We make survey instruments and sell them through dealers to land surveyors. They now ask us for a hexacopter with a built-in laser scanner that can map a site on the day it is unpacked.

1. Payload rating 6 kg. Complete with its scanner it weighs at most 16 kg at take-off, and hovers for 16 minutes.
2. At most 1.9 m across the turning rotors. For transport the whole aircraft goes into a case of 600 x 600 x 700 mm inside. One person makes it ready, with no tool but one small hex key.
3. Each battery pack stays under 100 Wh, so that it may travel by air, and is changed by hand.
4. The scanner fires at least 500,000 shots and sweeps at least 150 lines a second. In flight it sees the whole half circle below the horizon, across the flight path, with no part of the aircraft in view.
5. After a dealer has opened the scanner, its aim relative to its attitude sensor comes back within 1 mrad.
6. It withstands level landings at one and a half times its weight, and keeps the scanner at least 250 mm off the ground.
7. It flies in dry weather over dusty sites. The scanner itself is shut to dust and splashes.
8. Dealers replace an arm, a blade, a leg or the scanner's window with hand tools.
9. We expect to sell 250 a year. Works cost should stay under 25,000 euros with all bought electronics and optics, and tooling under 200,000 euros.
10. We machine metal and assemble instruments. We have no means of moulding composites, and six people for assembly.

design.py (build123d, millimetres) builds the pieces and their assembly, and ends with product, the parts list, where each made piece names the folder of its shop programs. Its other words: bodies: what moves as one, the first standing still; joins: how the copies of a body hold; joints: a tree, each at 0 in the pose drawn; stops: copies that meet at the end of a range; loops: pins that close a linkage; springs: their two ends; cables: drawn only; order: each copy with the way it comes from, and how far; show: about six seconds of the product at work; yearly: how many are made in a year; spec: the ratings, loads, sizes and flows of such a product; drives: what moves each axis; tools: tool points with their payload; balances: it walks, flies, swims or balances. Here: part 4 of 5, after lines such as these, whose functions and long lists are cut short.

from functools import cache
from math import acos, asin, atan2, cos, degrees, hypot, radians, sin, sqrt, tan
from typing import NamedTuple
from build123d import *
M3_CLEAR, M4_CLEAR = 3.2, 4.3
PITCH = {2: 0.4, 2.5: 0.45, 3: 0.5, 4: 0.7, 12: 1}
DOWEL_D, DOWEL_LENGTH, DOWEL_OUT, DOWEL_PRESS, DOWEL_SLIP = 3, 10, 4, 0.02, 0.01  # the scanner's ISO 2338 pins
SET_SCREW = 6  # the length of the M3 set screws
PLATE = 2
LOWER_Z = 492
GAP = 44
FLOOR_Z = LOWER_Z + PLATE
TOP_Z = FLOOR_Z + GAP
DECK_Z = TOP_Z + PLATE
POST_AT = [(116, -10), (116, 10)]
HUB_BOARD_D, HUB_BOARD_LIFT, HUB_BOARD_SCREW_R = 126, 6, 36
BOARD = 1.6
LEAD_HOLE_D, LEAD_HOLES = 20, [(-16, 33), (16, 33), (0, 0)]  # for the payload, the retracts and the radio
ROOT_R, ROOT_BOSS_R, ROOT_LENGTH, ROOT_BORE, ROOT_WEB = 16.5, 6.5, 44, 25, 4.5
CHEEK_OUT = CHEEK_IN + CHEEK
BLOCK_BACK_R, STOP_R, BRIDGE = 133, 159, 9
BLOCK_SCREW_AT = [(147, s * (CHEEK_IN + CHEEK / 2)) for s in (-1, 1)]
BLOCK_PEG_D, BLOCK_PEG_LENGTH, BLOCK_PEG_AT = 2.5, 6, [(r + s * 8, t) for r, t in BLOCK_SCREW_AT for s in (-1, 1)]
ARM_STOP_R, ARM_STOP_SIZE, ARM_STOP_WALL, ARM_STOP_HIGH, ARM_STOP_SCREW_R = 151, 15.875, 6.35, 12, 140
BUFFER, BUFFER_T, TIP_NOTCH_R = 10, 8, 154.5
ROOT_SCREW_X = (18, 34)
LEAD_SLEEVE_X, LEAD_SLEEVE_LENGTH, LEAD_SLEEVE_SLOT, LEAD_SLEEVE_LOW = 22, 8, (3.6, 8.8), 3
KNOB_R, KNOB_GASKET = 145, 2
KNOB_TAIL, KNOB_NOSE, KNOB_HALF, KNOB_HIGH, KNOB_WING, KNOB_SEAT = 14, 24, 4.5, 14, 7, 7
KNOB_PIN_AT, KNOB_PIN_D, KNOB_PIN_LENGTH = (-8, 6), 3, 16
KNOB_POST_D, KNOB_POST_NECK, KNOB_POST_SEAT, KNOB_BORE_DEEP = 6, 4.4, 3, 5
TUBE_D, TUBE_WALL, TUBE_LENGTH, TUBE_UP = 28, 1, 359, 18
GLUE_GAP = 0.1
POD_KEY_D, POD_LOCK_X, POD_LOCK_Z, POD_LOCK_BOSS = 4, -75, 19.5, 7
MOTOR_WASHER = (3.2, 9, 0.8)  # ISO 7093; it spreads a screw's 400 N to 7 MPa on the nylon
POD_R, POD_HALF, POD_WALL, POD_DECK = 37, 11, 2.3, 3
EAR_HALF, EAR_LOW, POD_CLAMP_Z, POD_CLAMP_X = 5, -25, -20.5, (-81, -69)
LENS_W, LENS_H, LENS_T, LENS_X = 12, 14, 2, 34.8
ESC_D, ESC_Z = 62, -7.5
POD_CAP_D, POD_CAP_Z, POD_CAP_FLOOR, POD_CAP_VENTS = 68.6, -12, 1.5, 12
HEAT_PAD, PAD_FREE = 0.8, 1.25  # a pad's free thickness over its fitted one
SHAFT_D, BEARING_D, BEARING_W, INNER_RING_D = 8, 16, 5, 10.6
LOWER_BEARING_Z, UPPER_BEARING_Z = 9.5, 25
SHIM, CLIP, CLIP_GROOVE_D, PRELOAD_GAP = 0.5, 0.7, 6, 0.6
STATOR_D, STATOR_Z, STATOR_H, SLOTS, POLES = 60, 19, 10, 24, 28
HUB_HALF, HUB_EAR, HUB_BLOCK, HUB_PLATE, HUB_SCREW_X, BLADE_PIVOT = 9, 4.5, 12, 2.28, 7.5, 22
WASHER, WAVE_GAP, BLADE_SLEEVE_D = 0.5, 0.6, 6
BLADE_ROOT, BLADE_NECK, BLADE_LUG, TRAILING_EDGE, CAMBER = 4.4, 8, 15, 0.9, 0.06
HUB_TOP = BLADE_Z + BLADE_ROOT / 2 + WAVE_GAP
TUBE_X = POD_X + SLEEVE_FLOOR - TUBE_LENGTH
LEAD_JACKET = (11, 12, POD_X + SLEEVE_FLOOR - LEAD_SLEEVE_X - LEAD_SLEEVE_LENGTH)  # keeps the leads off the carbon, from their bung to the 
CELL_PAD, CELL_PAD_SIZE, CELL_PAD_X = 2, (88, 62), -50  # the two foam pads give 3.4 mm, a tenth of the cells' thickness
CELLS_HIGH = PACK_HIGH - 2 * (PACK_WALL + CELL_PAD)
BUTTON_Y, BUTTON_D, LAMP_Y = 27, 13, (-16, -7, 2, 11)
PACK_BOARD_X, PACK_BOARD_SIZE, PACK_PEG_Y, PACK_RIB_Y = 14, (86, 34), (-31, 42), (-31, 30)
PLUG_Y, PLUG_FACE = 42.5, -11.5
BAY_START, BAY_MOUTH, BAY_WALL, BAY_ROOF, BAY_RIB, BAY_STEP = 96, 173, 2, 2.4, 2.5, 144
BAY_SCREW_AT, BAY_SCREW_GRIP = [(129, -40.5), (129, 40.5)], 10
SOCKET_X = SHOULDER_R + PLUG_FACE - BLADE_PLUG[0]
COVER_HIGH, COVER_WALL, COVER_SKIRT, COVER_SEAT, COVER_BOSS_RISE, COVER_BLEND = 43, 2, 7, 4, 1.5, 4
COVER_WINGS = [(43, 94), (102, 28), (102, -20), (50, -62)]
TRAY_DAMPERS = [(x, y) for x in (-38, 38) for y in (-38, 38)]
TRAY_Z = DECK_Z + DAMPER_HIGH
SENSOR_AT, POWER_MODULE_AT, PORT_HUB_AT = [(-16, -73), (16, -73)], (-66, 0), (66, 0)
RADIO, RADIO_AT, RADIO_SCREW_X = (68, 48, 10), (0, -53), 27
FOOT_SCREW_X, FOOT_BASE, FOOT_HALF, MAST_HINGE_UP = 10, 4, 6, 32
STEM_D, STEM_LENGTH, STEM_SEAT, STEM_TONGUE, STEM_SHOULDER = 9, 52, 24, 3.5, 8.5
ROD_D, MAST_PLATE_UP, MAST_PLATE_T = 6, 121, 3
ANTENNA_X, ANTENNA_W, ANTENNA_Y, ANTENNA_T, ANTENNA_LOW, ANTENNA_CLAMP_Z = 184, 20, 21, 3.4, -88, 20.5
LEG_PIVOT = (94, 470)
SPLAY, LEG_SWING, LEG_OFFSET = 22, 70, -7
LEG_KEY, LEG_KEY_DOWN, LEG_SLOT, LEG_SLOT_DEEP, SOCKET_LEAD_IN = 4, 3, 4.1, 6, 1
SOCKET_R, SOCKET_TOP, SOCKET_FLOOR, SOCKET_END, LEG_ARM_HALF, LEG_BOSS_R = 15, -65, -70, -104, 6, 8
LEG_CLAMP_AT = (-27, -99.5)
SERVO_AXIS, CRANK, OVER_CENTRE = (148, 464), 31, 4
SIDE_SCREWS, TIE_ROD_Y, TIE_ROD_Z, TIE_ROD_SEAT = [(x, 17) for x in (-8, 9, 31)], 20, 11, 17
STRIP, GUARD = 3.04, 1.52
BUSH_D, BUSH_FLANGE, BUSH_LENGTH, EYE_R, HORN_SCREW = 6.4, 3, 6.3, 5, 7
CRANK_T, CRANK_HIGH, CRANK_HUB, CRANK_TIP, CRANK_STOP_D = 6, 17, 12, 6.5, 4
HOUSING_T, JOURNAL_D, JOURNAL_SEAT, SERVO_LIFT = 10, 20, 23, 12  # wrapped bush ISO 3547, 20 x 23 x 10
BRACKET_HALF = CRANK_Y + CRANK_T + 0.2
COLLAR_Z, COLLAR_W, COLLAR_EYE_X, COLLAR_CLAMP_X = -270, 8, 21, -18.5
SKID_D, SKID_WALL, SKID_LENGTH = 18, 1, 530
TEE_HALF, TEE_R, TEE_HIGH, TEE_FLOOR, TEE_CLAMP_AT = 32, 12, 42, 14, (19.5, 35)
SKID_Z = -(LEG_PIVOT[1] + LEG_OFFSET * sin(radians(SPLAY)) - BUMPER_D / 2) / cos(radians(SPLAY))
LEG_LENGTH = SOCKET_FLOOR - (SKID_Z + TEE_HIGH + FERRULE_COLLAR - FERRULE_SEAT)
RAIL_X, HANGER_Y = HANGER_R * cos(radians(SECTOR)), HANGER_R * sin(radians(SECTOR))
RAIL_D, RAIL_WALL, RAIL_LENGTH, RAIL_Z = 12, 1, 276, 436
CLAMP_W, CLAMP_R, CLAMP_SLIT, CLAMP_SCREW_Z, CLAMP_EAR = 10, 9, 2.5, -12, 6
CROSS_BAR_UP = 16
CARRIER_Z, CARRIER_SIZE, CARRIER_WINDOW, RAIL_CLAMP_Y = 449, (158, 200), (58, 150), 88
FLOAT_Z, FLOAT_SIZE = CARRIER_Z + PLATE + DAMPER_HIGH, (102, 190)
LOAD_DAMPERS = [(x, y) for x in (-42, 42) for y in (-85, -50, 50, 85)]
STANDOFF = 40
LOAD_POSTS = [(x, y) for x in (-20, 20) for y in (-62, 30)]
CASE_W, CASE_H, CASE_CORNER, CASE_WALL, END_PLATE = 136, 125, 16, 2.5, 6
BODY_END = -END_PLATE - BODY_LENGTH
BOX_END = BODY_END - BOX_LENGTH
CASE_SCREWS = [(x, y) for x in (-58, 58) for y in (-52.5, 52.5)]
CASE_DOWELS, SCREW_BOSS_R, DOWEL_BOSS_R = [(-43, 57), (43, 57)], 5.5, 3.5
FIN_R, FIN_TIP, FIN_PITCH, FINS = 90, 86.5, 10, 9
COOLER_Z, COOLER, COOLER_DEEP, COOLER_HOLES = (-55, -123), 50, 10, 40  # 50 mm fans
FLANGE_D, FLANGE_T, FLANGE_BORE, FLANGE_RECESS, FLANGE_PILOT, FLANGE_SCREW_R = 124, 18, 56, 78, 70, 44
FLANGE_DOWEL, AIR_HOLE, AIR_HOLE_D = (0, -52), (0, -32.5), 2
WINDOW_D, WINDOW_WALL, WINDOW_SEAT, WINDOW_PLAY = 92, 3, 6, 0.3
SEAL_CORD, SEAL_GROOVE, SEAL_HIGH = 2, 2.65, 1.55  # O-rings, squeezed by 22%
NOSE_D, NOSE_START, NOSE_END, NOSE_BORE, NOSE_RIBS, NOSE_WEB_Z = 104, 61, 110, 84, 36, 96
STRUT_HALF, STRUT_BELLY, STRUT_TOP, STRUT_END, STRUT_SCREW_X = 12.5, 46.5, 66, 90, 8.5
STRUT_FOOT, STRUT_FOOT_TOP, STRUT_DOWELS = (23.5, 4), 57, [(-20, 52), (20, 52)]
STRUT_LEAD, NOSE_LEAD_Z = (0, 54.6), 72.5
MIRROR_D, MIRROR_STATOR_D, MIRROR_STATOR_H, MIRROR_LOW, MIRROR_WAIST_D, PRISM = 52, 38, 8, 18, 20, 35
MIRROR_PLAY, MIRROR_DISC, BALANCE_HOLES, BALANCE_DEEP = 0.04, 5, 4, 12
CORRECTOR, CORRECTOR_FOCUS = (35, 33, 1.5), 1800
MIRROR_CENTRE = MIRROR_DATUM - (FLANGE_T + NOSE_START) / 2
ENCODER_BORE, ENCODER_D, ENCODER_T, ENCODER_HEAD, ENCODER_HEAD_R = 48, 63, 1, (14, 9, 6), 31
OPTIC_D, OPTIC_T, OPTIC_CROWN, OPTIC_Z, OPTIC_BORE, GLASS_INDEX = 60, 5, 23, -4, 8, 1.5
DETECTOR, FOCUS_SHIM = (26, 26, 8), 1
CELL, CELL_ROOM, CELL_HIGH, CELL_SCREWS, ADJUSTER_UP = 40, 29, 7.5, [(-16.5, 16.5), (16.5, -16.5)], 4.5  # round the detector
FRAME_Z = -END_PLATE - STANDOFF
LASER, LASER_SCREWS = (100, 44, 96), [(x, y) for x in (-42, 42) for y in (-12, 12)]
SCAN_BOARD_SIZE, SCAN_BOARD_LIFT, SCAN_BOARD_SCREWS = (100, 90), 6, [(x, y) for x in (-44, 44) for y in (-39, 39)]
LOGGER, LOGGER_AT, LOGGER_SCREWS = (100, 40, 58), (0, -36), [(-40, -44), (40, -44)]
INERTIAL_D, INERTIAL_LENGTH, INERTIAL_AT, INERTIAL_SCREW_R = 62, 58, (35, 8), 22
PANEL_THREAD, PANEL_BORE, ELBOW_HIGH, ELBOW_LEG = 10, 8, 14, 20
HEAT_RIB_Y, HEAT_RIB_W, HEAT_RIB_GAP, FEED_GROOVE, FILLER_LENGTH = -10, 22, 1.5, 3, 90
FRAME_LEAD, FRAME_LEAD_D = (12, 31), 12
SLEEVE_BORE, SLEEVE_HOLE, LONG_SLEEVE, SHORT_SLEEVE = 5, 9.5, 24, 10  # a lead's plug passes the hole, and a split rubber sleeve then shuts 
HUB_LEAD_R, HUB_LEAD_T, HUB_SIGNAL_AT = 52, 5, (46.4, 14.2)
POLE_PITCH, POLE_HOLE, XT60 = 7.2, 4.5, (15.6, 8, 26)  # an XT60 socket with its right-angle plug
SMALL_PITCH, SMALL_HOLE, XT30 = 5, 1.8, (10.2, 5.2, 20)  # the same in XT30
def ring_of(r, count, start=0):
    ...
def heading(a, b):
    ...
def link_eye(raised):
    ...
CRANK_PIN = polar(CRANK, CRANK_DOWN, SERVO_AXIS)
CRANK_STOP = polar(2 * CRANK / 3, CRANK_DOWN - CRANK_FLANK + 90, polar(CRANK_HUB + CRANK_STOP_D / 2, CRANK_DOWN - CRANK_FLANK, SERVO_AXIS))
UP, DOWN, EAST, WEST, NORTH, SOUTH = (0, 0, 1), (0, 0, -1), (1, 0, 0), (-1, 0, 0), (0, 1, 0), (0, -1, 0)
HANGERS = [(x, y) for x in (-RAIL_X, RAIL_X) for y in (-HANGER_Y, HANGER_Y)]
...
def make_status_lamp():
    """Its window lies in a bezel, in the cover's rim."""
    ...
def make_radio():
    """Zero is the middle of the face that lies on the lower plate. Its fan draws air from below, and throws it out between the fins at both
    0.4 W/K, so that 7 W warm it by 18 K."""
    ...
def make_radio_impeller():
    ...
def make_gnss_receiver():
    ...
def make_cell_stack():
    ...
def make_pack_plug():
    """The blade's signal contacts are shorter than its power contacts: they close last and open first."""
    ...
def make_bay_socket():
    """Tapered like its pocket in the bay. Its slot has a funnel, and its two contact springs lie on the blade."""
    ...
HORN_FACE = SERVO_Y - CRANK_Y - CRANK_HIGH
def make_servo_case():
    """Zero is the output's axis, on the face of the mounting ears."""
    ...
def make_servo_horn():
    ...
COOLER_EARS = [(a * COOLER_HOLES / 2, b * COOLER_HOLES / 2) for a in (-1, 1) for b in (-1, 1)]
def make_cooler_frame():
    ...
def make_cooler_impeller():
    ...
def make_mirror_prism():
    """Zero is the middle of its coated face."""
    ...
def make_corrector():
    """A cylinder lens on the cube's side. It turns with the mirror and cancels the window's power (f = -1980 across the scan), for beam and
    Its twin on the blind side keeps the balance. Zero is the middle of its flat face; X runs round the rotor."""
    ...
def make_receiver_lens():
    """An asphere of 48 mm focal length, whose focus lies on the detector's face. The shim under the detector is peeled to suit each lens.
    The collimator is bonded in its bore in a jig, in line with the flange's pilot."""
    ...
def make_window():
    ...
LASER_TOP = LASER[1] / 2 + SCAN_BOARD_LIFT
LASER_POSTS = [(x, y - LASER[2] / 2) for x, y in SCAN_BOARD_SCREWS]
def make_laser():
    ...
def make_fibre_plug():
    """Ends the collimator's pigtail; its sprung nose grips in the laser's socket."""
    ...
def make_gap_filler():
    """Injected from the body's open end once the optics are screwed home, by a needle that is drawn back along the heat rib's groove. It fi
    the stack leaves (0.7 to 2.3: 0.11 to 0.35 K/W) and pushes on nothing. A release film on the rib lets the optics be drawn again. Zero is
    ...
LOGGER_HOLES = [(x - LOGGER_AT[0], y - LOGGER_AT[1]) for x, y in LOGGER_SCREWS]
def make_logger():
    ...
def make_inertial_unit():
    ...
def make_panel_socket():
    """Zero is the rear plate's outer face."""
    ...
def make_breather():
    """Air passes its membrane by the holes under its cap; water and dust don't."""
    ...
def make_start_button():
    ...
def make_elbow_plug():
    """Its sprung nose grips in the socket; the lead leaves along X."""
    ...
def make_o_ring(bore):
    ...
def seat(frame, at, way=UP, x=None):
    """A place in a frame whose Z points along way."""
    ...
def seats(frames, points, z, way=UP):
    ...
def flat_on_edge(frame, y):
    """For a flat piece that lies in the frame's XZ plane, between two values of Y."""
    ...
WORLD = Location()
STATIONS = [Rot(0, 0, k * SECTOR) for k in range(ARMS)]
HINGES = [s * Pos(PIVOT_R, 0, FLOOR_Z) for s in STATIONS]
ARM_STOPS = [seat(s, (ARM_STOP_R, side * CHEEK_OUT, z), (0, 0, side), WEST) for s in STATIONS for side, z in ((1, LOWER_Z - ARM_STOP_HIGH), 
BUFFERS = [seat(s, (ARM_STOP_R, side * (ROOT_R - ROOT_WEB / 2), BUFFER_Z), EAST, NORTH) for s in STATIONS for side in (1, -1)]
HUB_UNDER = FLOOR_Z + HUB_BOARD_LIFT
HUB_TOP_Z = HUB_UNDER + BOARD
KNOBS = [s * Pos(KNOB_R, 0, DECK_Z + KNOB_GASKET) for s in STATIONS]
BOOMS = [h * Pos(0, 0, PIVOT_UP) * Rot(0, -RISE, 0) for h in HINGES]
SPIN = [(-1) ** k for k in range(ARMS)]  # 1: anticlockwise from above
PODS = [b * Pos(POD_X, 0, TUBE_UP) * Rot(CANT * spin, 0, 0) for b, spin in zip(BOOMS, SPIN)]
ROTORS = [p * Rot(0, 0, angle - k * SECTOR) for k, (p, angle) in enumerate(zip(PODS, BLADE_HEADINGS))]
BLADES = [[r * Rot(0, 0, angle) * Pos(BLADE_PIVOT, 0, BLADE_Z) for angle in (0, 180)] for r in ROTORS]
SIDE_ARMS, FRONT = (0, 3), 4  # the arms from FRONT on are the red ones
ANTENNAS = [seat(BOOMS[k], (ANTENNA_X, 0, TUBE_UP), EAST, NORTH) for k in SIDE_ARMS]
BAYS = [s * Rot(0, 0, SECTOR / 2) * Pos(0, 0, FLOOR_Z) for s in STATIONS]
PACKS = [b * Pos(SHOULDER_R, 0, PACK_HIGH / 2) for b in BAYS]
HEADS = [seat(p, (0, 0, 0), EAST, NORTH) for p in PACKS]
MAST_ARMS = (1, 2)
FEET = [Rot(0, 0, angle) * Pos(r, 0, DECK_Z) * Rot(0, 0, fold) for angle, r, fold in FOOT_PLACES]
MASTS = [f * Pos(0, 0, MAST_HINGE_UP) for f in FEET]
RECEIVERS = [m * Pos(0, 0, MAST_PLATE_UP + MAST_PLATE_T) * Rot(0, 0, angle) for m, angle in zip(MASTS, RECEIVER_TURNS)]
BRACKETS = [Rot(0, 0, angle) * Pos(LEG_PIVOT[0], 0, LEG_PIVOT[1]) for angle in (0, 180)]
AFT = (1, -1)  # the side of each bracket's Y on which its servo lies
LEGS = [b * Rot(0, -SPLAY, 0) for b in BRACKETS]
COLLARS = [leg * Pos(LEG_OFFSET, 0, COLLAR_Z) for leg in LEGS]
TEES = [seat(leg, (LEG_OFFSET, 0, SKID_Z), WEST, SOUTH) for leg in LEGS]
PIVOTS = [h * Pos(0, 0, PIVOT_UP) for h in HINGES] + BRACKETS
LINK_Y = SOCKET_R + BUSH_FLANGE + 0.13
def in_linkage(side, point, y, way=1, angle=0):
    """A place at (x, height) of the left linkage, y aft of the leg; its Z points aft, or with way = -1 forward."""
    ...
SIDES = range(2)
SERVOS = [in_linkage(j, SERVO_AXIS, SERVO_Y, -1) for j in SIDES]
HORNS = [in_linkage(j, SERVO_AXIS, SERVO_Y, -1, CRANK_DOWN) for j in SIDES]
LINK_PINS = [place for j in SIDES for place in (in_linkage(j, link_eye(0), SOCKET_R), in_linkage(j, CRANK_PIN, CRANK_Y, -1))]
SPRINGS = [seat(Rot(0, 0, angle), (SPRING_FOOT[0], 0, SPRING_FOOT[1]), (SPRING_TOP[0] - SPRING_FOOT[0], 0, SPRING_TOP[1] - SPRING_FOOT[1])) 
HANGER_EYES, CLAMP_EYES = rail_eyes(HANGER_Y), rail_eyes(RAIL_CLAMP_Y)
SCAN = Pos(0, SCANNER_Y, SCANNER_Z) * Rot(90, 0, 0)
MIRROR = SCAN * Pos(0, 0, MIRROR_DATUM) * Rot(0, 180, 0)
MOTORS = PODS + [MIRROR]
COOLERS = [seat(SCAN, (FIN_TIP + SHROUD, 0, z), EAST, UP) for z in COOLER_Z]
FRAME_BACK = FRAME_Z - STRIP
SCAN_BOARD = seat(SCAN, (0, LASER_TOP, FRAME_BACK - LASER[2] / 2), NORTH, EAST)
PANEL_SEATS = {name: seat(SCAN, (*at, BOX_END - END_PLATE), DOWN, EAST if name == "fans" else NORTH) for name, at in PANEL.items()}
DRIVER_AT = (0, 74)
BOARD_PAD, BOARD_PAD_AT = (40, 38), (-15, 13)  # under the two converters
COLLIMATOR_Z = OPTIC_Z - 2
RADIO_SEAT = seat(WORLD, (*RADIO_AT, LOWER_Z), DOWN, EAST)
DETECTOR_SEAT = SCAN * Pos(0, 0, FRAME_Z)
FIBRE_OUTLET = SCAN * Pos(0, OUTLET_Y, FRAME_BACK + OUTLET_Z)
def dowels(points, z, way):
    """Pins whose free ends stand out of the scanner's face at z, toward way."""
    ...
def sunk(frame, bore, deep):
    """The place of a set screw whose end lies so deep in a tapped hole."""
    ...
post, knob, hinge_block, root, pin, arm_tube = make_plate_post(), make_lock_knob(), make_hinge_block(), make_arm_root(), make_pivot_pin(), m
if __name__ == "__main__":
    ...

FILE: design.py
    pod, lens, pod_cap, controller, base, shaft = make_pod(), make_lamp_lens(), make_pod_cap(), make_speed_controller(), make_motor_base(), make_motor_shaft()
    bell, fan, hub, hub_plate, blade_ccw, blade_cw = make_motor_bell(), make_rotor_fan(), make_hub_base(), make_hub_plate(), make_blade_ccw(), make_blade_cw()
    stator, magnets, clip, dowel = make_stator(STATOR_D, STATOR_H, SLOTS), make_magnet_ring(STATOR_D, STATOR_H, POLES), make_shaft_clip(), make_dowel(KNOB_PIN_D, KNOB_PIN_LENGTH)
    bay, upper, lower, cap, key_pad, pack_board = make_bay(), make_pack_upper_shell(), make_pack_lower_shell(), make_pack_cap(), make_pack_button(), make_pack_board()
    cells, plug, socket, damper, standoff = make_cell_stack(), make_pack_plug(), make_bay_socket(), make_damper(), make_standoff()
    foot, stem, mast_rod, mast_plate, receiver, thumb = make_mast_foot(), make_mast_stem(), make_mast_rod(), make_mast_plate(), make_gnss_receiver(), make_thumb_screw()
    antenna, bracket, housing, crank, link, bush = make_antenna_clip(), make_retract_bracket(), make_crank_housing(), make_crank(), make_link(), make_link_bush()
    leg_socket, collar, ferrule, tee, lever, bumper = make_leg_socket(), make_spring_collar(), make_leg_ferrule(), make_skid_tee(), make_tee_lever(), make_skid_bumper()
    hanger, rail_clamp, knob_post, blade_sleeve, prism = make_rail_hanger(), make_rail_clamp(), make_knob_post(), make_blade_sleeve(), make_mirror_prism()
    arm_stop, heat_pad, ball, panel_socket, elbow = make_arm_stop(), make_heat_pad(), make_tray_damper(), make_panel_socket(), make_elbow_plug()
    trim, guide, backing, corrector, scan_dowel = make_edge_trim(), make_light_guide(), make_backing_plate(), make_corrector(), make_dowel(DOWEL_D, DOWEL_LENGTH)
    peg, button, cap_screw, tapping = make_dowel(BLOCK_PEG_D, BLOCK_PEG_LENGTH), make_button_screw, make_cap_screw, make_tapping_screw
    bearing_seats = [m * Pos(0, 0, z) for m in MOTORS for z in (LOWER_BEARING_Z, UPPER_BEARING_Z)]
    blade_seats = [b for pair in BLADES for b in pair]

    assembly = Compound(children=[
        Pos(0, 0, LOWER_Z) * make_lower_plate(),  # Lower plate-1
        Pos(0, 0, TOP_Z) * make_top_plate(),  # Top plate-1
        *[p * post for p in seats(STATIONS, POST_AT, FLOOR_Z)],  # Plate post
        *[p * button(3, 8) for p in seats(STATIONS, POST_AT, LOWER_Z, DOWN)],  # Lower post screw
        *[p * button(3, 8) for p in seats([s for k, s in enumerate(STATIONS) if k not in MAST_ARMS], POST_AT, DECK_Z)],  # Upper post screw
        *[h * hinge_block for h in HINGES],  # Hinge block
        *[p * peg for p in seats(STATIONS, BLOCK_PEG_AT, DECK_Z - BLOCK_PEG_LENGTH)],  # Hinge peg
        *[p * arm_stop for p in ARM_STOPS],  # Arm stop
        *[p * make_unit(BUFFER, BUFFER, BUFFER_T) for p in BUFFERS],  # Arm buffer
        *[p * button(3, 20) for p in seats(STATIONS, STOP_SCREW_AT, LOWER_Z - ARM_STOP_HIGH, DOWN)],  # Lower hinge screw
        *[p * button(3, 8) for p in seats(STATIONS, BLOCK_SCREW_AT, DECK_Z)],  # Upper hinge screw
        *[p * dowel for p in seats(KNOBS, [KNOB_PIN_AT], -KNOB_GASKET - PLATE - BRIDGE)],  # Knob stop pin
        *[k * knob_post for k in KNOBS],  # Knob post
        *[k * Pos(0, 0, -KNOB_GASKET) * make_ring(KNOB_POST_D, 10, KNOB_GASKET * PAD_FREE) for k in KNOBS],  # Knob gasket
        *[k * knob for k in KNOBS],  # Lock knob
        *[k * Pos(0, 0, KNOB_SEAT) * button(3, 20) for k in KNOBS],  # Knob screw
        *[seat(p, (0, -CHEEK_OUT, 0), NORTH) * pin for p in PIVOTS],  # Pivot pin
        *[seat(p, (0, s * CHEEK_OUT, 0), (0, s, 0)) * button(4, 8) for p in PIVOTS for s in (1, -1)],  # Pivot screw
        *[b * root for b in BOOMS],  # Arm root
        *[seat(b, (TUBE_X, 0, TUBE_UP), EAST, (0, 0, -spin)) * arm_tube for b, spin in zip(BOOMS, SPIN)],  # Arm tube
        *[seat(b, (LEAD_SLEEVE_X, 0, TUBE_UP), EAST, DOWN) * make_lead_sleeve() for b in BOOMS],  # Lead sleeve
        *[seat(b, (LEAD_SLEEVE_X + LEAD_SLEEVE_LENGTH, 0, TUBE_UP - LEAD_SLEEVE_LOW / 2), EAST) * make_ring(*LEAD_JACKET) for b in BOOMS],  # Lead jacket
        *[b * trim for b in BOOMS],  # Edge trim
        *[seat(b, (x, s * ROOT_R, TUBE_UP), (0, s, 0)) * button(2.5, 4) for b in BOOMS for s in (1, -1) for x in ROOT_SCREW_X],  # Root screw
        *[p * pod for p in PODS[:FRONT]],  # Motor pod
        *[p * pod for p in PODS[FRONT:]],  # Front motor pod
        *[seat(p, (x, EAR_HALF + 0.03, POD_CLAMP_Z), NORTH) * cap_screw(3, 14) for p in PODS for x in POD_CLAMP_X],  # Pod clamp screw
        *[seat(p, (x, -EAR_HALF - 0.03, POD_CLAMP_Z), SOUTH, EAST) * make_lock_nut() for p in PODS for x in POD_CLAMP_X],  # Pod clamp nut
        *[p * Pos(POD_LOCK_X, 0, POD_LOCK_Z) * tapping(2.9, 9.5) for p in PODS],  # Pod lock screw
        *[seat(p, (LENS_X, 0, -POD_HALF), EAST, NORTH) * lens for p in PODS],  # Lamp lens
        *[p * Pos(0, 0, ESC_Z) * controller for p in PODS],  # Speed controller
        *[p * Pos(0, 0, ESC_Z) * heat_pad for p in PODS],  # Heat pad
        *[p * pod_cap for p in PODS[:FRONT]],  # Pod cap
        *[p * pod_cap for p in PODS[FRONT:]],  # Front pod cap
        *[p * tapping(2.2, 16) for p in seats(PODS, ESC_SCREWS, POD_CAP_Z, DOWN)],  # Pod cap screw
        *[m * base for m in MOTORS],  # Motor base
        *[p * make_ring(*MOTOR_WASHER) for p in seats(PODS, MOTOR_SCREWS, POD_CEILING, DOWN)],  # Motor washer
        *[p * button(3, 8) for p in seats(PODS, MOTOR_SCREWS, POD_CEILING - MOTOR_WASHER[2], DOWN) + seats([MIRROR], MOTOR_SCREWS, POD_CEILING, DOWN)],  # Motor screw
        *[p * make_bearing_ring(outer=True) for p in bearing_seats],  # Bearing outer ring
        *[p * make_bearing_ring(outer=False) for p in bearing_seats],  # Bearing inner ring
        *[m * shaft for m in MOTORS],  # Motor shaft
        *[m * Pos(0, 0, TOWER_TOP) * make_ring(SHAFT_D + 0.1, INNER_RING_D - 0.2, PRELOAD_GAP) for m in MOTORS],  # Preload washer
        *[m * Pos(0, 0, CLIP_Z + CLIP) * make_ring(SHAFT_D + 0.05, 10, SHIM) for m in MOTORS],  # Shaft shim
        *[m * Pos(0, 0, CLIP_Z) * clip for m in MOTORS],  # Shaft clip
        *[p * stator for p in PODS],  # Motor stator
        *[r * magnets for r in ROTORS],  # Magnet ring
        *[r * bell for r in ROTORS],  # Motor bell
        *[r * fan for r in ROTORS],  # Rotor fan
        *[r * hub for r in ROTORS],  # Hub base
        *[r * Pos(0, 0, HUB_TOP) * hub_plate for r in ROTORS],  # Hub plate
        *[p * button(3, 20) for p in seats(ROTORS, HUB_SCREWS, HUB_TOP + HUB_PLATE)],  # Hub screw
        *[p * button(4, 12) for p in seats(ROTORS, BLADE_PIVOTS, HUB_TOP + HUB_PLATE)],  # Blade screw
        *[b * Pos(0, 0, -BLADE_ROOT / 2 - WASHER) * blade_sleeve for b in blade_seats],  # Blade sleeve
        *[b * Pos(0, 0, -BLADE_ROOT / 2 - WASHER) * make_ring(6.2, 12, WASHER) for b in blade_seats],  # Blade washer
        *[b * Pos(0, 0, BLADE_ROOT / 2) * make_ring(6.4, 12, WAVE_GAP) for b in blade_seats],  # Wave spring
        *[b * blade_ccw for pair in BLADES[0::2] for b in pair],  # Blade CCW
        *[b * blade_cw for pair in BLADES[1::2] for b in pair],  # Blade CW
        *[a * antenna for a in ANTENNAS],  # Antenna clip
        *[seat(a, (EAR_HALF, ANTENNA_CLAMP_Z, 0), EAST) * cap_screw(3, 14) for a in ANTENNAS],  # Antenna screw
        *[seat(a, (-EAR_HALF, ANTENNA_CLAMP_Z, 0), WEST, UP) * make_lock_nut() for a in ANTENNAS],  # Antenna nut
        *[seat(a, (ANTENNA_Y + ANTENNA_T / 2, ANTENNA_LOW + 30, 0), EAST, NORTH) * make_unit(54, 14, 1.5) for a in ANTENNAS],  # Antenna
        *[b * bay for b in BAYS],  # Bay
        *[p * tapping(2.9, 9.5) for p in seats(BAYS, BAY_SCREW_AT, GAP + PLATE)],  # Bay screw
        *[b * socket for b in BAYS],  # Bay socket
        *[p * button(2.5, 8) for p in seats(BAYS, [(SOCKET_X, PLUG_Y)], GAP)],  # Socket screw
        *[p * lower for p in PACKS],  # Pack lower shell
        *[p * upper for p in PACKS],  # Pack upper shell
        *[p * cells for p in PACKS],  # Cell stack
        *[seat(p, (CELL_PAD_X, 0, s * CELLS_HIGH / 2), (0, 0, s), EAST) * make_unit(*CELL_PAD_SIZE, CELL_PAD * PAD_FREE) for p in PACKS for s in (-1, 1)],  # Cell pad
        *[p * plug for p in PACKS],  # Pack plug
        *[h * cap for h in HEADS],  # Pack cap
        *[h * Pos(BUTTON_Y, 0, HEAD_FACE) * key_pad for h in HEADS],  # Pack button
        *[h * Pos(0, 0, HEAD_FACE) * guide for h in HEADS],  # Light guide
        *[h * Pos(0, 0, PACK_BOARD_X) * pack_board for h in HEADS],  # Pack board
        Pos(0, 0, HUB_UNDER) * make_distribution_board(),  # Distribution board-1
        *[s * Pos(HUB_LEAD_R, t * HUB_LEAD_T, HUB_TOP_Z) * make_lead_plug(XT60, POLE_PITCH, POLE_HOLE) for s in STATIONS for t in (-1, 1)],  # Lead plug
        seat(WORLD, (*LEAD_HOLES[0], HUB_UNDER), DOWN, EAST) * make_lead_plug(XT30, SMALL_PITCH, SMALL_HOLE),  # Payload plug-1
        *[p * make_ring(M3_CLEAR, 6, HUB_BOARD_LIFT) for p in seats([WORLD], HUB_BOARD_SCREWS, FLOOR_Z)],  # Board spacer
        *[p * button(3, 12) for p in seats([WORLD], HUB_BOARD_SCREWS, HUB_TOP_Z)],  # Distribution screw
        *[p * make_grommet(LEAD_HOLE_D, PLATE) for p in seats([WORLD], LEAD_HOLES, LOWER_Z)],  # Plate grommet
        *[p * make_clinch_nut() for p in seats([WORLD], HUB_BOARD_SCREWS, LOWER_Z, DOWN)],  # Lower press nut
        *[p * make_clinch_nut() for p in seats([WORLD], COVER_SCREWS + FRONT_FOOT_NUTS, TOP_Z, DOWN)],  # Upper press nut
        *[p * damper for p in seats([WORLD], LOAD_DAMPERS, CARRIER_Z + PLATE)],  # Damper
        *[p * ball for p in seats([WORLD], TRAY_DAMPERS, DECK_Z)],  # Tray damper
        Pos(0, 0, TRAY_Z) * make_tray(),  # Controller tray-1
        Pos(0, 0, TRAY_Z + PLATE) * make_flight_controller(),  # Flight controller-1
        *[p * make_unit(26, 32, 14) for p in seats([WORLD], SENSOR_AT, DECK_Z)],  # Attitude sensor
        Pos(*POWER_MODULE_AT, DECK_Z) * make_unit(22, 44, 12),  # Power module-1
        Pos(*PORT_HUB_AT, DECK_Z) * make_unit(24, 46, 13),  # Port hub-1
        RADIO_SEAT * make_radio(),  # Radio-1
        RADIO_SEAT * make_radio_impeller(),  # Radio impeller-1
        *[p * button(3, 8) for p in seats([WORLD], RADIO_SCREWS, FLOOR_Z)],  # Radio screw
        Pos(0, COVER_WINGS[0][1] - 6, DECK_Z) * make_status_lamp(),  # Status lamp-1
        Pos(0, 0, DECK_Z) * make_cover(),  # Cover-1
        *[p * button(3, 8) for p in seats([WORLD], COVER_SCREWS, DECK_Z + COVER_SEAT)],  # Cover screw
        *[f * foot for f in FEET],  # Mast foot
        *[p * button(3, 8) for p in seats([WORLD], FRONT_FOOT_NUTS, DECK_Z + FOOT_BASE)],  # Front foot screw
        *[p * button(3, 12) for p in seats([STATIONS[k] for k in MAST_ARMS], POST_AT, DECK_Z + FOOT_BASE)],  # Rear foot screw
        *[m * stem for m in MASTS],  # Mast stem
        *[seat(m, (0, -STEM_TONGUE, 0), SOUTH) * thumb for m in MASTS],  # Thumb screw
        *[m * Pos(0, 0, STEM_LENGTH - STEM_SEAT) * mast_rod for m in MASTS],  # Mast rod
        *[m * Pos(0, 0, MAST_PLATE_UP) * mast_plate for m in MASTS],  # Mast plate
        *[r * receiver for r in RECEIVERS],  # GNSS receiver
        *[b * bracket for b in BRACKETS],  # Retract bracket
        *[b * Pos(0, 0, BRACKET_TOP + PLATE) * backing for b in BRACKETS],  # Backing plate
        *[p * button(4, 12) for p in seats([WORLD], BRACKET_SCREWS, FLOOR_Z + STRIP)],  # Bracket screw
        *[seat(WORLD, (-TIE_ROD_LENGTH / 2, s * TIE_ROD_Y, LEG_PIVOT[1] + TIE_ROD_Z), EAST) * make_tie_rod() for s in (1, -1)],  # Tie rod
        *[flat_on_edge(b, (s * BRACKET_HALF, s * (BRACKET_HALF + HOUSING_T))) * housing for b, s in zip(BRACKETS, AFT)],  # Crank housing
        *[seat(b, (x, s * (BRACKET_HALF + HOUSING_T), z), (0, s, 0)) * cap_screw(4, 16) for b, s in zip(BRACKETS, AFT) for x, z in SIDE_SCREWS],  # Housing screw
        *[flat_on_edge(b, (-s * BRACKET_HALF, -s * (BRACKET_HALF + GUARD))) * make_guard_plate() for b, s in zip(BRACKETS, AFT)],  # Guard plate
        *[seat(b, (x, -s * (BRACKET_HALF + GUARD), z), (0, -s, 0)) * button(4, 8) for b, s in zip(BRACKETS, AFT) for x, z in SIDE_SCREWS],  # Guard screw
        *[in_linkage(j, SERVO_AXIS, BRACKET_HALF) * make_ring(JOURNAL_D, JOURNAL_SEAT + 0.05, HOUSING_T) for j in SIDES],  # Crank bush
        *[in_linkage(j, CRANK_STOP, BRACKET_HALF + HOUSING_T, -1) * make_dowel(CRANK_STOP_D, 16) for j in SIDES],  # Crank stop pin
        *[p * make_ring(M3_CLEAR, 6, SERVO_LIFT) for p in seats(SERVOS, SERVO_EARS, 0)],  # Servo spacer
        *[s * make_servo_case() for s in SERVOS],  # Servo case
        *[h * make_servo_horn() for h in HORNS],  # Servo horn
        *[p * button(3, 20) for p in seats(SERVOS, SERVO_EARS, -2.5, DOWN)],  # Servo screw
        *[h * Pos(0, 0, HORN_FACE) * crank for h in HORNS],  # Crank
        *[p * button(2.5, 20) for p in seats(HORNS, HORN_SCREWS, HORN_FACE + CRANK_HIGH)],  # Horn screw
        *[in_linkage(j, CRANK_PIN, LINK_Y, 1, heading(CRANK_PIN, link_eye(0))) * link for j in SIDES],  # Link
        *[p * bush for p in LINK_PINS],  # Link bush
        *[p * Pos(0, 0, BUSH_LENGTH) * button(4, 12) for p in LINK_PINS],  # Link screw
        seat(WORLD, (*DRIVER_AT, LOWER_Z), DOWN, EAST) * make_unit(30, 34, 8),  # Retract driver-1
        *[leg * leg_socket for leg in LEGS],  # Leg socket
        *[seat(leg, (LEG_OFFSET, -SOCKET_R, SOCKET_FLOOR - LEG_KEY_DOWN), NORTH) * make_dowel(LEG_KEY, 2 * SOCKET_R) for leg in LEGS],  # Leg key pin
        *[seat(leg, (LEG_CLAMP_AT[0], -LEG_ARM_HALF, LEG_CLAMP_AT[1]), SOUTH) * cap_screw(3, 12) for leg in LEGS],  # Leg clamp screw
        *[leg * Pos(LEG_OFFSET, 0, SOCKET_FLOOR - LEG_LENGTH) * make_leg_tube() for leg in LEGS],  # Leg tube
        *[c * collar for c in COLLARS],  # Spring collar
        *[seat(c, (COLLAR_CLAMP_X, -CLAMP_EAR, 0), SOUTH) * cap_screw(3, 12) for c in COLLARS],  # Collar screw
        *[s * make_leg_spring() for s in SPRINGS],  # Leg spring
        *[leg * Pos(LEG_OFFSET, 0, SKID_Z + TEE_HIGH) * ferrule for leg in LEGS],  # Leg ferrule
        *[t * tee for t in TEES],  # Skid tee
        *[p * cap_screw(3, 20) for p in seats(TEES, [TEE_CLAMP_AT], -EAR_HALF, DOWN)],  # Tee screw
        *[t * Pos(*TEE_CLAMP_AT, EAR_HALF) * Rot(0, 0, 205) * lever for t in TEES],  # Tee lever
        *[seat(t, (-SKID_LENGTH / 2, 0, 0), EAST) * make_skid() for t in TEES],  # Skid
        *[seat(t, (s * SKID_LENGTH / 2, 0, 0), (-s, 0, 0)) * bumper for t in TEES for s in (1, -1)],  # Skid bumper
        *[e * hanger for e in HANGER_EYES],  # Rail hanger
        *[p * button(4, 10) for p in seats([WORLD], HANGERS, FLOOR_Z)],  # Hanger screw
        *[seat(WORLD, (-CROSS_BAR_LENGTH / 2, s * HANGER_Y, RAIL_Z + CROSS_BAR_UP), EAST) * make_cross_bar() for s in (-1, 1)],  # Cross bar
        *[seat(WORLD, (s * RAIL_X, -RAIL_LENGTH / 2, RAIL_Z), NORTH) * make_rail() for s in (-1, 1)],  # Rail
        *[e * rail_clamp for e in CLAMP_EYES],  # Rail clamp
        *[seat(e, (CLAMP_EAR, CLAMP_SCREW_Z, 0), EAST) * button(3, 12) for e in HANGER_EYES + CLAMP_EYES],  # Rail screw
        Pos(0, 0, CARRIER_Z) * make_carrier_plate(),  # Carrier plate-1
        *[seat(e, (0, RAIL_CLAMP_TOP + PLATE, 0), NORTH) * button(3, 8) for e in CLAMP_EYES],  # Carrier screw
        Pos(0, 0, FLOAT_Z) * make_float_plate(),  # Float plate-1
        *[p * standoff for p in seats([WORLD], LOAD_POSTS, FLOAT_Z - STANDOFF)],  # Load standoff
        *[p * button(4, 10) for p in seats([WORLD], LOAD_POSTS, FLOAT_Z + PLATE)],  # Load screw
        SCAN * make_scanner_body(),  # Scanner body-1
        SCAN * make_logger_box(),  # Logger box-1

        *[p * scan_dowel for p in dowels(CASE_DOWELS, -END_PLATE, UP) + dowels(CASE_DOWELS, BODY_END, DOWN) + dowels(CASE_DOWELS, BOX_END, UP)],  # Case dowel
        *[p * scan_dowel for p in dowels(INERTIAL_DOWELS, BOX_END - END_PLATE, DOWN)],  # Inertial unit dowel
        *[p * scan_dowel for p in dowels([FLANGE_DOWEL], 0, UP) + dowels(STRUT_DOWELS, FLANGE_T, UP)],  # Flange dowel
        seat(SCAN, TONGUE_DOWEL, NORTH) * Pos(0, 0, DOWEL_OUT - DOWEL_LENGTH) * scan_dowel,  # Nose dowel-1
        SCAN * Pos(0, 0, -END_PLATE) * make_front_plate(),  # Front plate-1
        *[p * cap_screw(4, 12) for p in seats([SCAN], CASE_SCREWS, -HEAD_RECESS)],  # Front plate screw
        SCAN * Pos(0, 0, BOX_END - END_PLATE) * make_rear_plate(),  # Rear plate-1
        *[p * cap_screw(4, 90) for p in seats([SCAN], CASE_SCREWS, BOX_END - END_PLATE, DOWN)],  # Rear plate screw
        SCAN * make_window_flange(),  # Window flange-1
        SCAN * Pos(0, 0, FLANGE_T - WINDOW_SEAT + WINDOW_PLAY / 2) * make_window(),  # Window-1
        *[SCAN * Pos(0, 0, z) * make_o_ring(WINDOW_D) for z in WINDOW_SEALS],  # Window seal
        SCAN * make_scanner_nose(),  # Scanner nose-1
        SCAN * make_nose_cap(),  # Nose cap-1
        SCAN * Pos(0, 0, SEAL_Z) * make_o_ring(SEAL_BORE),  # Cap seal-1
        *[p * button(3, 10) for p in seats([SCAN], NOSE_CAP_SCREWS, NOSE_WEB_Z, DOWN)],  # Nose cap screw
        SCAN * make_nose_strut(),  # Nose strut-1
        *[seat(SCAN, (x, STRUT_TOP, z), NORTH) * button(3, 20) for x, z in TONGUE_SCREWS],  # Strut screw
        *[p * button(3, 30) for p in seats([SCAN], STRUT_SCREWS, -END_PLATE, DOWN)],  # Strut tie screw
        MIRROR * make_stator(MIRROR_STATOR_D, MIRROR_STATOR_H, 12),  # Mirror stator-1
        MIRROR * make_magnet_ring(MIRROR_STATOR_D, MIRROR_STATOR_H, 14),  # Mirror magnet ring-1
        MIRROR * make_mirror_hub(),  # Mirror hub-1
        *[MIRROR * Pos(0, 0, MIRROR_CENTRE) * Rot(angle, 0, 0) * prism for angle in (0, 180)],  # Mirror prism
        *[seat(MIRROR, (0, s * PRISM / 2, PRISM_SEAT + PRISM - CORRECTOR[1] / 2), (0, s, 0), EAST) * corrector for s in (1, -1)],  # Corrector
        *[sunk(MIRROR, b, (BALANCE_DEEP - SET_SCREW) / 2) * make_set_screw() for b in BALANCE_BORES],  # Balance screw
        MIRROR * Pos(0, 0, MIRROR_LOW) * make_ring(ENCODER_BORE, ENCODER_D, ENCODER_T),  # Encoder ring-1
        *[MIRROR * Pos(0, s * ENCODER_HEAD_R, POD_HALF) * make_unit(*ENCODER_HEAD) for s in (1, -1)],  # Encoder head
        SCAN * Pos(0, 0, OPTIC_Z) * make_receiver_lens(),  # Receiver lens-1
        SCAN * Pos(0, 0, COLLIMATOR_Z) * make_ring(0, OPTIC_BORE - GLUE_GAP, 21),  # Collimator-1
        *[p * standoff for p in seats([SCAN], FLANGE_SCREWS, -END_PLATE, DOWN)],  # Optics standoff
        SCAN * Pos(0, 0, FRAME_BACK) * make_optical_frame(),  # Optical frame-1
        *[p * button(4, 10) for p in seats([SCAN], FLANGE_SCREWS, FRAME_BACK, DOWN)],  # Optics screw
        SCAN * Pos(*FRAME_LEAD, FRAME_BACK) * make_grommet(FRAME_LEAD_D, STRIP),  # Frame grommet-1
        SCAN * Pos(0, 0, FRAME_Z) * make_unit(*DETECTOR[:2], FOCUS_SHIM),  # Focus shim-1
        SCAN * Pos(0, 0, FRAME_Z + FOCUS_SHIM) * make_unit(*DETECTOR),  # Detector-1
        DETECTOR_SEAT * make_detector_cell(),  # Detector cell-1
        *[p * button(3, 10) for p in seats([DETECTOR_SEAT], CELL_SCREWS, CELL_HIGH)],  # Cell screw
        *[sunk(DETECTOR_SEAT, b, (CELL - DETECTOR[0]) / 2 - SET_SCREW) * make_set_screw() for b in ADJUSTER_BORES],  # Adjuster screw
        SCAN * Pos(0, 0, FRAME_BACK) * make_laser(),  # Laser-1
        FIBRE_OUTLET * make_fibre_plug(),  # Fibre plug-1
        *[p * button(4, 10) for p in seats([SCAN], LASER_SCREWS, FRAME_Z)],  # Laser screw
        SCAN * Pos(LASER[0] / 2, HEAT_RIB_Y, FRAME_BACK - LASER[2] / 2) * make_gap_filler(),  # Laser pad-1
        seat(SCAN_BOARD, (*BOARD_PAD_AT, -SCAN_BOARD_LIFT), UP, EAST) * make_unit(*BOARD_PAD, SCAN_BOARD_LIFT + 1),  # Board pad-1
        SCAN_BOARD * make_scanner_board(),  # Scanner board-1
        *[p * button(3, 8) for p in seats([SCAN_BOARD], SCAN_BOARD_SCREWS, BOARD)],  # Scanner board screw
        seat(SCAN, (FIN_TIP, 0, 0), EAST, UP) * make_fan_shroud(),  # Fan shroud-1
        *[c * make_cooler_frame() for c in COOLERS],  # Cooler frame
        *[c * make_cooler_impeller() for c in COOLERS],  # Cooler impeller
        *[p * button(3, 16) for p in seats(COOLERS, COOLER_EARS, COOLER_DEEP)],  # Cooler screw
        SCAN * Pos(*LOGGER_AT, BOX_END) * make_logger(),  # Logger-1
        *[p * button(4, 12) for p in seats([SCAN], LOGGER_SCREWS, BOX_END - END_PLATE, DOWN)],  # Logger screw
        SCAN * Pos(*INERTIAL_AT, BOX_END - END_PLATE) * make_inertial_unit(),  # Inertial unit-1
        *[p * button(4, 12) for p in seats([SCAN], INERTIAL_SCREWS, BOX_END)],  # Inertial unit screw
        SCAN * Pos(*STRUT_LEAD, -END_PLATE) * make_sleeve(LONG_SLEEVE),  # Long sleeve-1
        *[p * make_sleeve(SHORT_SLEEVE) for p in (seat(SCAN, (0, NOSE_D / 2, NOSE_LEAD_Z), SOUTH), SCAN * Pos(*INERTIAL_AT, BOX_END - END_PLATE))],  # Short sleeve
        PANEL_SEATS["power"] * panel_socket,  # Power socket-1
        PANEL_SEATS["data"] * panel_socket,  # Data socket-1
        PANEL_SEATS["antenna"] * panel_socket,  # Antenna socket-1
        PANEL_SEATS["fans"] * panel_socket,  # Fan socket-1
        PANEL_SEATS["start"] * make_start_button(),  # Start button-1
        PANEL_SEATS["vent"] * make_breather(),  # Breather-1
        PANEL_SEATS["power"] * elbow,  # Power plug-1
        PANEL_SEATS["antenna"] * elbow,  # Antenna plug-1
        PANEL_SEATS["fans"] * elbow,  # Fan plug-1
    ])


# ---------------------------------------------------------------- pieces

LAMINATE = "phenolic laminate"
ALLOY, EXTRUSION, SHEET, STAINLESS = "aluminium 6061-T6", "aluminium 6063-T6", "aluminium 5052-H32", "stainless steel 303"
NYLON, SHELL = "PA6-GF30", "PC-ABS"
CARBON, BLACK, RED, SILVER = "#262626 plastic", "#1c1c1e anodised", "#b5202a anodised", "#c9c9c6 anodised"
BLACK_PLASTIC, RED_PLASTIC = "#232325 plastic", "#c8202c plastic"


def made(material, finish, *names):
    return {name: {"folder": name.lower().replace("front motor", "motor").replace("front pod", "pod").replace(" ", "_"), "material": material, "finish": finish} for name in names}


def stock(standard, *names, finish="blackened steel"):
    return {name: {"bought": standard, "finish": finish} for name in names}


def tapped(d, holes, way, depth):
    return [{"male": False, "d": d, "pitch": PITCH[d], "from": list(at), "to": [a + depth * w for a, w in zip(at, way)]} for at in holes]


def unit(name, sold_as, grams, material, finish, threads=()):
    return {name: {"bought": sold_as, "grams": grams, "material": material, "finish": finish, **({"threads": list(threads)} if threads else {})}}


def stud(d, length):
    return [{"male": True, "d": d, "pitch": PITCH[d], "from": [0, 0, 0], "to": [0, 0, -length]}]


SERVO = "retract servo 6 V 3 N m, 300:1 metal gears, with potentiometer and horn"
COOLING_FAN = "axial fan 50 x 50 x 10 with brushless motor, 12 V 1.2 W"
RADIO_LINK = "2.4 GHz control and video link in a finned case, with its own fan and brushless motor, 18 V 8 W"
ROTOR_MOTOR = "frameless brushless motor 6010, 24 slots, 28 magnets, 130 rpm/V, 44 V 25 A"
MIRROR_MOTOR = "frameless brushless motor 3808, 12 slots, 14 magnets, 1200 rpm/V, 12 V 2.5 A"
STANDOFF_THREADS = stud(4, 12) + tapped(4, [(0, 0, STANDOFF)], DOWN, 10)
PANEL_THREADS = stud(12, PANEL_THREAD)

PIECES = {
    **made(LAMINATE, CARBON, "Lower plate", "Top plate", "Controller tray", "Carrier plate", "Float plate", "Mast rod", "Tie rod", "Cross bar", "Rail"),
    **made("FR4", CARBON, "Leg tube", "Skid"),
    **made(ALLOY, BLACK, "Plate post", "Hinge block", "Arm stop", "Arm root", "Pod cap", "Motor base", "Motor bell", "Hub base", "Hub plate", "Mast foot", "Mast stem", "Mast plate",
           "Retract bracket", "Crank housing", "Guard plate", "Crank", "Link", "Leg socket", "Spring collar", "Leg ferrule", "Rail hanger", "Rail clamp", "Nose strut", "Optical frame", "Mirror hub",
           "Backing plate", "Detector cell"),
    **made(ALLOY, RED, "Front pod cap", "Tee lever", "Window flange", "Nose cap"),
    **made(ALLOY, SILVER, "Front plate", "Rear plate"),
    **made(EXTRUSION, SILVER, "Scanner body", "Logger box", "Scanner nose"),
    **made(SHEET, SILVER, "Fan shroud"),
    **made(STAINLESS, "stainless steel", "Pivot pin", "Knob post", "Motor shaft", "Blade sleeve"),
    **made("brass C360", "brass", "Link bush"),
    **made("stainless steel 304", "stainless steel", "Leg spring"),
    **made(NYLON, BLACK_PLASTIC, "Motor pod", "Rotor fan", "Blade CCW", "Blade CW", "Antenna clip", "Skid tee"),
    **made(NYLON, RED_PLASTIC, "Front motor pod", "Lock knob"),
    **made(SHELL, BLACK_PLASTIC, "Cover", "Bay"),
    **made(SHELL + " V0", "#303033 plastic", "Pack lower shell", "Pack upper shell", "Pack cap"),
    **made("acrylic", "#d8d4c4 plastic", "Lamp lens"),
    **made("PC", "#d8d4c4 plastic", "Light guide"),
    **made("silicone", "#3a3a3c rubber", "Damper"),
    **made("rubber EPDM", "black rubber", "Skid bumper", "Pack button"),
    **made("FR4", "green", "Speed controller", "Pack board", "Distribution board", "Scanner board"),
    **stock("ISO7380 M2.5x4", "Root screw", finish="stainless steel"),
    **stock("ISO7380 M2.5x8", "Socket screw"),
    **stock("ISO7380 M2.5x20", "Horn screw"),
    **stock("ISO7380 M3x8", "Lower post screw", "Upper post screw", "Upper hinge screw", "Motor screw", "Cover screw", "Front foot screw",
            "Carrier screw", "Scanner board screw", "Radio screw"),
    **stock("ISO7380 M3x10", "Nose cap screw", "Cell screw"),
    **stock("ISO7380 M3x12", "Distribution screw", "Rear foot screw", "Rail screw"),
    **stock("ISO7380 M3x16", "Cooler screw"),
    **stock("ISO7380 M3x20", "Lower hinge screw", "Knob screw", "Servo screw", "Strut screw"),
    **stock("ISO7380 M3x20", "Hub screw", finish="stainless steel"),
    **stock("ISO7380 M3x30", "Strut tie screw"),
    **stock("ISO7380 M4x8", "Pivot screw", "Guard screw"),
    **stock("ISO7380 M4x10", "Hanger screw", "Load screw", "Optics screw", "Laser screw"),
    **stock("ISO7380 M4x12", "Link screw", "Bracket screw"),
    **stock(f"ISO4026 M3x{SET_SCREW}", "Balance screw", "Adjuster screw"),
    **stock("ISO7380 M4x12", "Blade screw", "Logger screw", "Inertial unit screw", finish="stainless steel"),
    **stock("ISO4762 M3x12", "Leg clamp screw", "Collar screw"),
    **stock("ISO4762 M3x14", "Pod clamp screw", "Antenna screw"),
    **stock("ISO4762 M3x20", "Tee screw"),
    **stock("ISO4762 M4x12", "Front plate screw"),
    **stock("ISO4762 M4x16", "Housing screw"),
    **stock("ISO4762 M4x90", "Rear plate screw"),
    **stock("TAPPING 2.2x16", "Pod cap screw"),
    **stock("TAPPING 2.9x9.5", "Bay screw", "Pod lock screw"),
    **stock("ISO10511 M3", "Pod clamp nut", "Antenna nut"),
    **stock("CLINCH M3", "Lower press nut", "Upper press nut", finish="stainless steel"),
    **stock(f"ISO2338 {DOWEL_D}x{DOWEL_LENGTH}", "Case dowel", "Inertial unit dowel", "Flange dowel", "Nose dowel", finish="stainless steel"),
    **stock(f"ISO2338 {BLOCK_PEG_D}x{BLOCK_PEG_LENGTH}", "Hinge peg"),
    **stock("ISO2338 3x16", "Knob stop pin", finish="stainless steel"),
    **stock("ISO2338 4x16", "Crank stop pin", finish="stainless steel"),
    **stock("ISO2338 4x30", "Leg key pin", finish="stainless steel"),
    **stock("BEARING 688", "Bearing outer ring", "Bearing inner ring", finish="steel"),
    **stock("DIN6799 6", "Shaft clip"),
    **stock(f"ORING {WINDOW_D}x{SEAL_CORD}", "Window seal", finish="black rubber"),
    **stock(f"ORING {SEAL_BORE}x{SEAL_CORD}", "Cap seal", finish="black rubber"),
    **unit("Shaft shim", "shim ring 8 x 10 x 0.5", 0.1, "spring steel", "steel"),
    **unit("Preload washer", "wave washer 8.1 x 10.4, 1.2 high when free, 20 N at 0.6", 0.05, "spring steel", "steel"),
    **unit("Motor washer", "large washer 3.2 x 9 x 0.8", 0.35, "stainless steel 304", "stainless steel"),
    **unit("Arm buffer", "polyurethane buffer 10 x 10 x 8, 90 Shore A", 0.9, "TPU", "black rubber"),
    **unit("Tray damper", "hollow silicone damper ball 16 x 12, 0.75 N/mm", 0.7, "silicone", "#3a3a3c rubber"),
    **unit("Cell pad", "foam pad 88 x 62 x 2.5", 1.5, "foam", "#3a3a3c rubber"),
    **unit("Knob gasket", "rubber washer 6 x 10 x 2.5", 0.2, "rubber EPDM", "black rubber"),
    **unit("Blade washer", "acetal thrust washer 6.2 x 12 x 0.5", 0.1, "acetal (POM)", "white plastic"),
    **unit("Wave spring", "wave spring 6.4 x 12, 1.8 high when free, 40 N at 0.6", 0.15, "stainless steel 304", "stainless steel"),
    **unit("Crank bush", "wrapped plain bush 20 x 23 x 10, PTFE lined", 7, "steel", "steel"),
    **unit("Servo spacer", "aluminium spacer 3.2 x 6 x 12", 0.7, ALLOY, BLACK),
    **unit("Plate grommet", "grommet for a 20 mm hole in 2 mm plate", 1.2, "rubber EPDM", "black rubber"),
    **unit("Frame grommet", "grommet for a 12 mm hole in 3 mm plate", 0.5, "rubber EPDM", "black rubber"),
    **unit("Lead sleeve", "split rubber cable bung 26.4 x 8, for three leads", 4.6, "rubber EPDM", "black rubber"),
    **unit("Arm tube", "carbon tube 28 x 26, at least 60 GPa along it, cut 359 long and drilled to drawing", 49, "carbon laminate", CARBON),
    **unit("Lead jacket", "braided nylon cable sleeve 11 x 12, cut 333 long", 5, "PA6", "black plastic"),
    **unit("Edge trim", "beaded rubber edge trim, bead 5, cut 17 long", 0.5, "rubber EPDM", "black rubber"),
    **unit("Long sleeve", "split rubber cable sleeve 5 x 9.6 x 24", 1.4, "rubber EPDM", "black rubber"),
    **unit("Short sleeve", "split rubber cable sleeve 5 x 9.6 x 10", 0.6, "rubber EPDM", "black rubber"),
    **unit("Board spacer", "nylon spacer 3.2 x 6 x 6", 0.15, "PA6", "white plastic"),
    **unit("Heat pad", "die-cut thermal pad, 1 thick, 3 W/mK", 1.4, "silicone", "grey rubber"),
    **unit("Laser pad", "two-part thermal gap filler, cured in place, 3.6 W/mK, 3 ml", 9, "silicone", "grey rubber"),
    **unit("Board pad", "thermal pad 40 x 38 x 7, 3 W/mK", 27, "silicone", "grey rubber"),
    **unit("Thumb screw", "knurled thumb screw DIN 464 M3 x 8", 3, "stainless steel 303", "blackened steel", stud(3, 8)),
    **unit("Load standoff", "hexagon standoff M4 x 40, male and female", 5, ALLOY, BLACK, STANDOFF_THREADS),
    **unit("Optics standoff", "hexagon standoff M4 x 40, male and female", 5, ALLOY, BLACK, STANDOFF_THREADS),
    **unit("Motor stator", ROTOR_MOTOR, 115, "electrical steel", "copper"),
    **unit("Magnet ring", ROTOR_MOTOR, 42, "steel", "steel"),
    **unit("Mirror stator", MIRROR_MOTOR, 45, "electrical steel", "copper"),
    **unit("Mirror magnet ring", MIRROR_MOTOR, 22, "steel", "steel"),
    **unit("Cell stack", "six lithium polymer pouch cells, 22.2 V 4500 mAh, with thermistor", 505, "aluminium laminate", "aluminium"),
    **unit("Pack plug", "blade battery plug, 60 A, with signal contacts", 6, "PBT-GF30", "black plastic"),
    **unit("Bay socket", "blade battery socket, 60 A, with signal contacts", 9, "PBT-GF30", "black plastic", tapped(2.5, [(SOCKET_X, PLUG_Y, GAP - BAY_ROOF)], DOWN, 7)),
    **unit("Lead plug", "XT60 board socket with right-angle plug, 60 A", 7, "PA6", "#e0b018 plastic"),
    **unit("Payload plug", "XT30 board socket with right-angle plug, 30 A", 2, "PA6", "#e0b018 plastic"),
    **unit("Power socket", "M12 panel socket, 2 poles, 60 V 4 A, IP67", 9, "brass C360", "chrome", PANEL_THREADS),
    **unit("Data socket", "M12 panel socket, Ethernet, IP67", 9, "brass C360", "chrome", PANEL_THREADS),
    **unit("Antenna socket", "M12 panel socket, coaxial, 50 ohm, IP67", 9, "brass C360", "chrome", PANEL_THREADS),
    **unit("Fan socket", "M12 panel socket, 2 poles, 12 V 1 A, keyed, IP67", 9, "brass C360", "chrome", PANEL_THREADS),
    **unit("Start button", "M12 panel push button, 12 V 0.1 A, IP67", 7, "stainless steel 303", "stainless steel", PANEL_THREADS),
    **unit("Breather", "M12 screw-in breather with PTFE membrane, IP67", 2, "PA6", "black plastic", PANEL_THREADS),
    **unit("Fibre plug", "push-pull fibre plug with angled ferrule, keyed", 3, "PBT-GF30", "green plastic"),
    **unit("Power plug", "push-pull elbow plug, 2 poles, 60 V 4 A", 8, "PBT-GF30", "black plastic"),
    **unit("Antenna plug", "push-pull elbow plug, coaxial, 50 ohm", 8, "PBT-GF30", "black plastic"),
    **unit("Fan plug", "push-pull elbow plug, 2 poles, 12 V 1 A, keyed", 8, "PBT-GF30", "black plastic"),
    **unit("Flight controller", "flight controller with inertial unit, 9 V 5 W", 66, "aluminium", SILVER),
    **unit("Attitude sensor", "inertial measurement unit, damped inside, CAN, 1 W", 25, "aluminium", SILVER),
    **unit("Power module", "power module, 52 V in, 9 V 2 A and 18 V 4 A out", 45, "aluminium", SILVER),
    **unit("Port hub", "hub with four CAN ports and a serial port, 9 V 0.3 W", 20, "aluminium", SILVER),
    **unit("Radio", RADIO_LINK, 70, "aluminium", BLACK, tapped(3, [(s * RADIO_SCREW_X, 0, 0) for s in (-1, 1)], UP, 7)),
    **unit("Radio impeller", RADIO_LINK, 3, "PBT-GF30", "black plastic"),
    **unit("Status lamp", "LED status module with USB port, 9 V 1 W", 8, "PC", "#505052 plastic"),
    **unit("GNSS receiver", "GNSS receiver with compass, multi-band antenna and coaxial antenna outlet, 61 mm, CAN, 0.5 W", 45, "ASA", "#eceae0 plastic"),
    **unit("Antenna", "2.4 GHz strip dipole antenna", 3, "FR4", "black plastic"),
    **unit("Retract driver", "retract controller, 18 V in, two 6 V 3 A servo outputs", 14, "ABS", "black plastic"),
    **unit("Servo case", SERVO, 62, "aluminium", "#2a2a2c paint"),
    **unit("Servo horn", SERVO, 6, "aluminium", RED, tapped(2.5, [(x, y, HORN_FACE) for x, y in HORN_SCREWS], DOWN, 3)),
    **unit("Cooler frame", COOLING_FAN, 14, "PBT-GF30", "#e4e4e0 plastic"),
    **unit("Cooler impeller", COOLING_FAN, 6, "PBT-GF30", "black plastic"),
    **unit("Window", "coated glass tube 92 x 3 x 55", 112, "glass", "#16302a plastic"),
    **unit("Receiver lens", "aspheric lens 60 mm, focal length 48, centre bored", 86, "glass", "clear"),
    **unit("Mirror prism", "right-angle prism 35 mm, its long face gold-coated", 54, "glass", "clear"),
    **unit("Corrector", f"plano-convex cylinder lens 35 x 33, focal length {CORRECTOR_FOCUS}", 4.7, "glass", "clear"),
    **unit("Collimator", "fibre collimator 8 mm, 1550 nm, beam 4.5, with a pigtail of bend-insensitive fibre", 6, "stainless steel 303", "stainless steel"),
    **unit("Focus shim", "laminated peel shim 26 x 26 x 1, layers of 0.05", 1.8, "aluminium", "aluminium"),
    **unit("Detector", "avalanche photodiode module, 0.2 mm diode, with amplifier, 5 V 1 W", 18, "aluminium", "black paint"),
    **unit("Laser", "pulsed fibre laser module 1550 nm, 550 kHz, 12 V 30 W", 620, "aluminium", "aluminium",
           tapped(4, [(x, y, 0) for x, y in LASER_SCREWS], DOWN, 10) + tapped(3, [(x, LASER_TOP, z) for x, z in LASER_POSTS], SOUTH, 8)),
    **unit("Encoder ring", "reflective encoder ring 48 x 63 x 1", 10, "stainless steel 304", "chrome"),
    **unit("Encoder head", "optical encoder read head, 3.3 V 0.2 W", 2, "PC", "black plastic"),
    **unit("Logger", "survey GNSS receiver and data logger with two Ethernet ports, 12 V 8 W", 300, "aluminium", "black paint", tapped(4, [(x, y, 0) for x, y in LOGGER_HOLES], UP, 10)),
    **unit("Inertial unit", "survey inertial measurement unit, 12 V 4 W, base with a locating hole and slot", 330, "aluminium", "#2c2c2e paint", tapped(4, [(x, y, 0) for x, y in ring_of(INERTIAL_SCREW_R, 3, 90)], DOWN, 10)),
}


# ---------------------------------------------------------------- bodies and joints

def one(name, k):
    return f"{name}-{k + 1}"


def some(name, k, count):
    """The k-th set of count copies."""
    return [one(name, k * count + i) for i in range(count)]


def every(name, count):
    return some(name, 0, count)


def each(k, *names):
    return [one(name, k) for name in names]


def on_pod(name, k):
    return one(name, k) if k < FRONT else one("Front " + name.lower(), k - FRONT)


def blade_of(k, j):
    return one("Blade CCW" if SPIN[k] > 0 else "Blade CW", k // 2 * 2 + j)


def place(frame, at=(0, 0, 0)):
    return [round(v, 3) for v in (frame * Pos(*at)).position]


def toward(frame, way):
    return [round(v, 6) for v in (frame * Pos(*way)).position - frame.position]


def hinge(name, on, moves, frame, axis=UP, **words):
    return {"name": name, "type": "hinge", "on": on, "moves": moves, "at": place(frame), "axis": toward(frame, axis), **words}


def stop(joint, at, *between):
    return {"joint": joint, "at": at, "between": list(between)}


def shaft_set(k):
    return each(k, "Motor shaft", "Preload washer", "Shaft shim", "Shaft clip") + some("Bearing inner ring", k, 2)


SIDE_NAMES = ("left", "right")
LEG_PULL = 420
bodies, joints, stops, loops, drives, springs = {"frame": []}, [], [], [], [], []
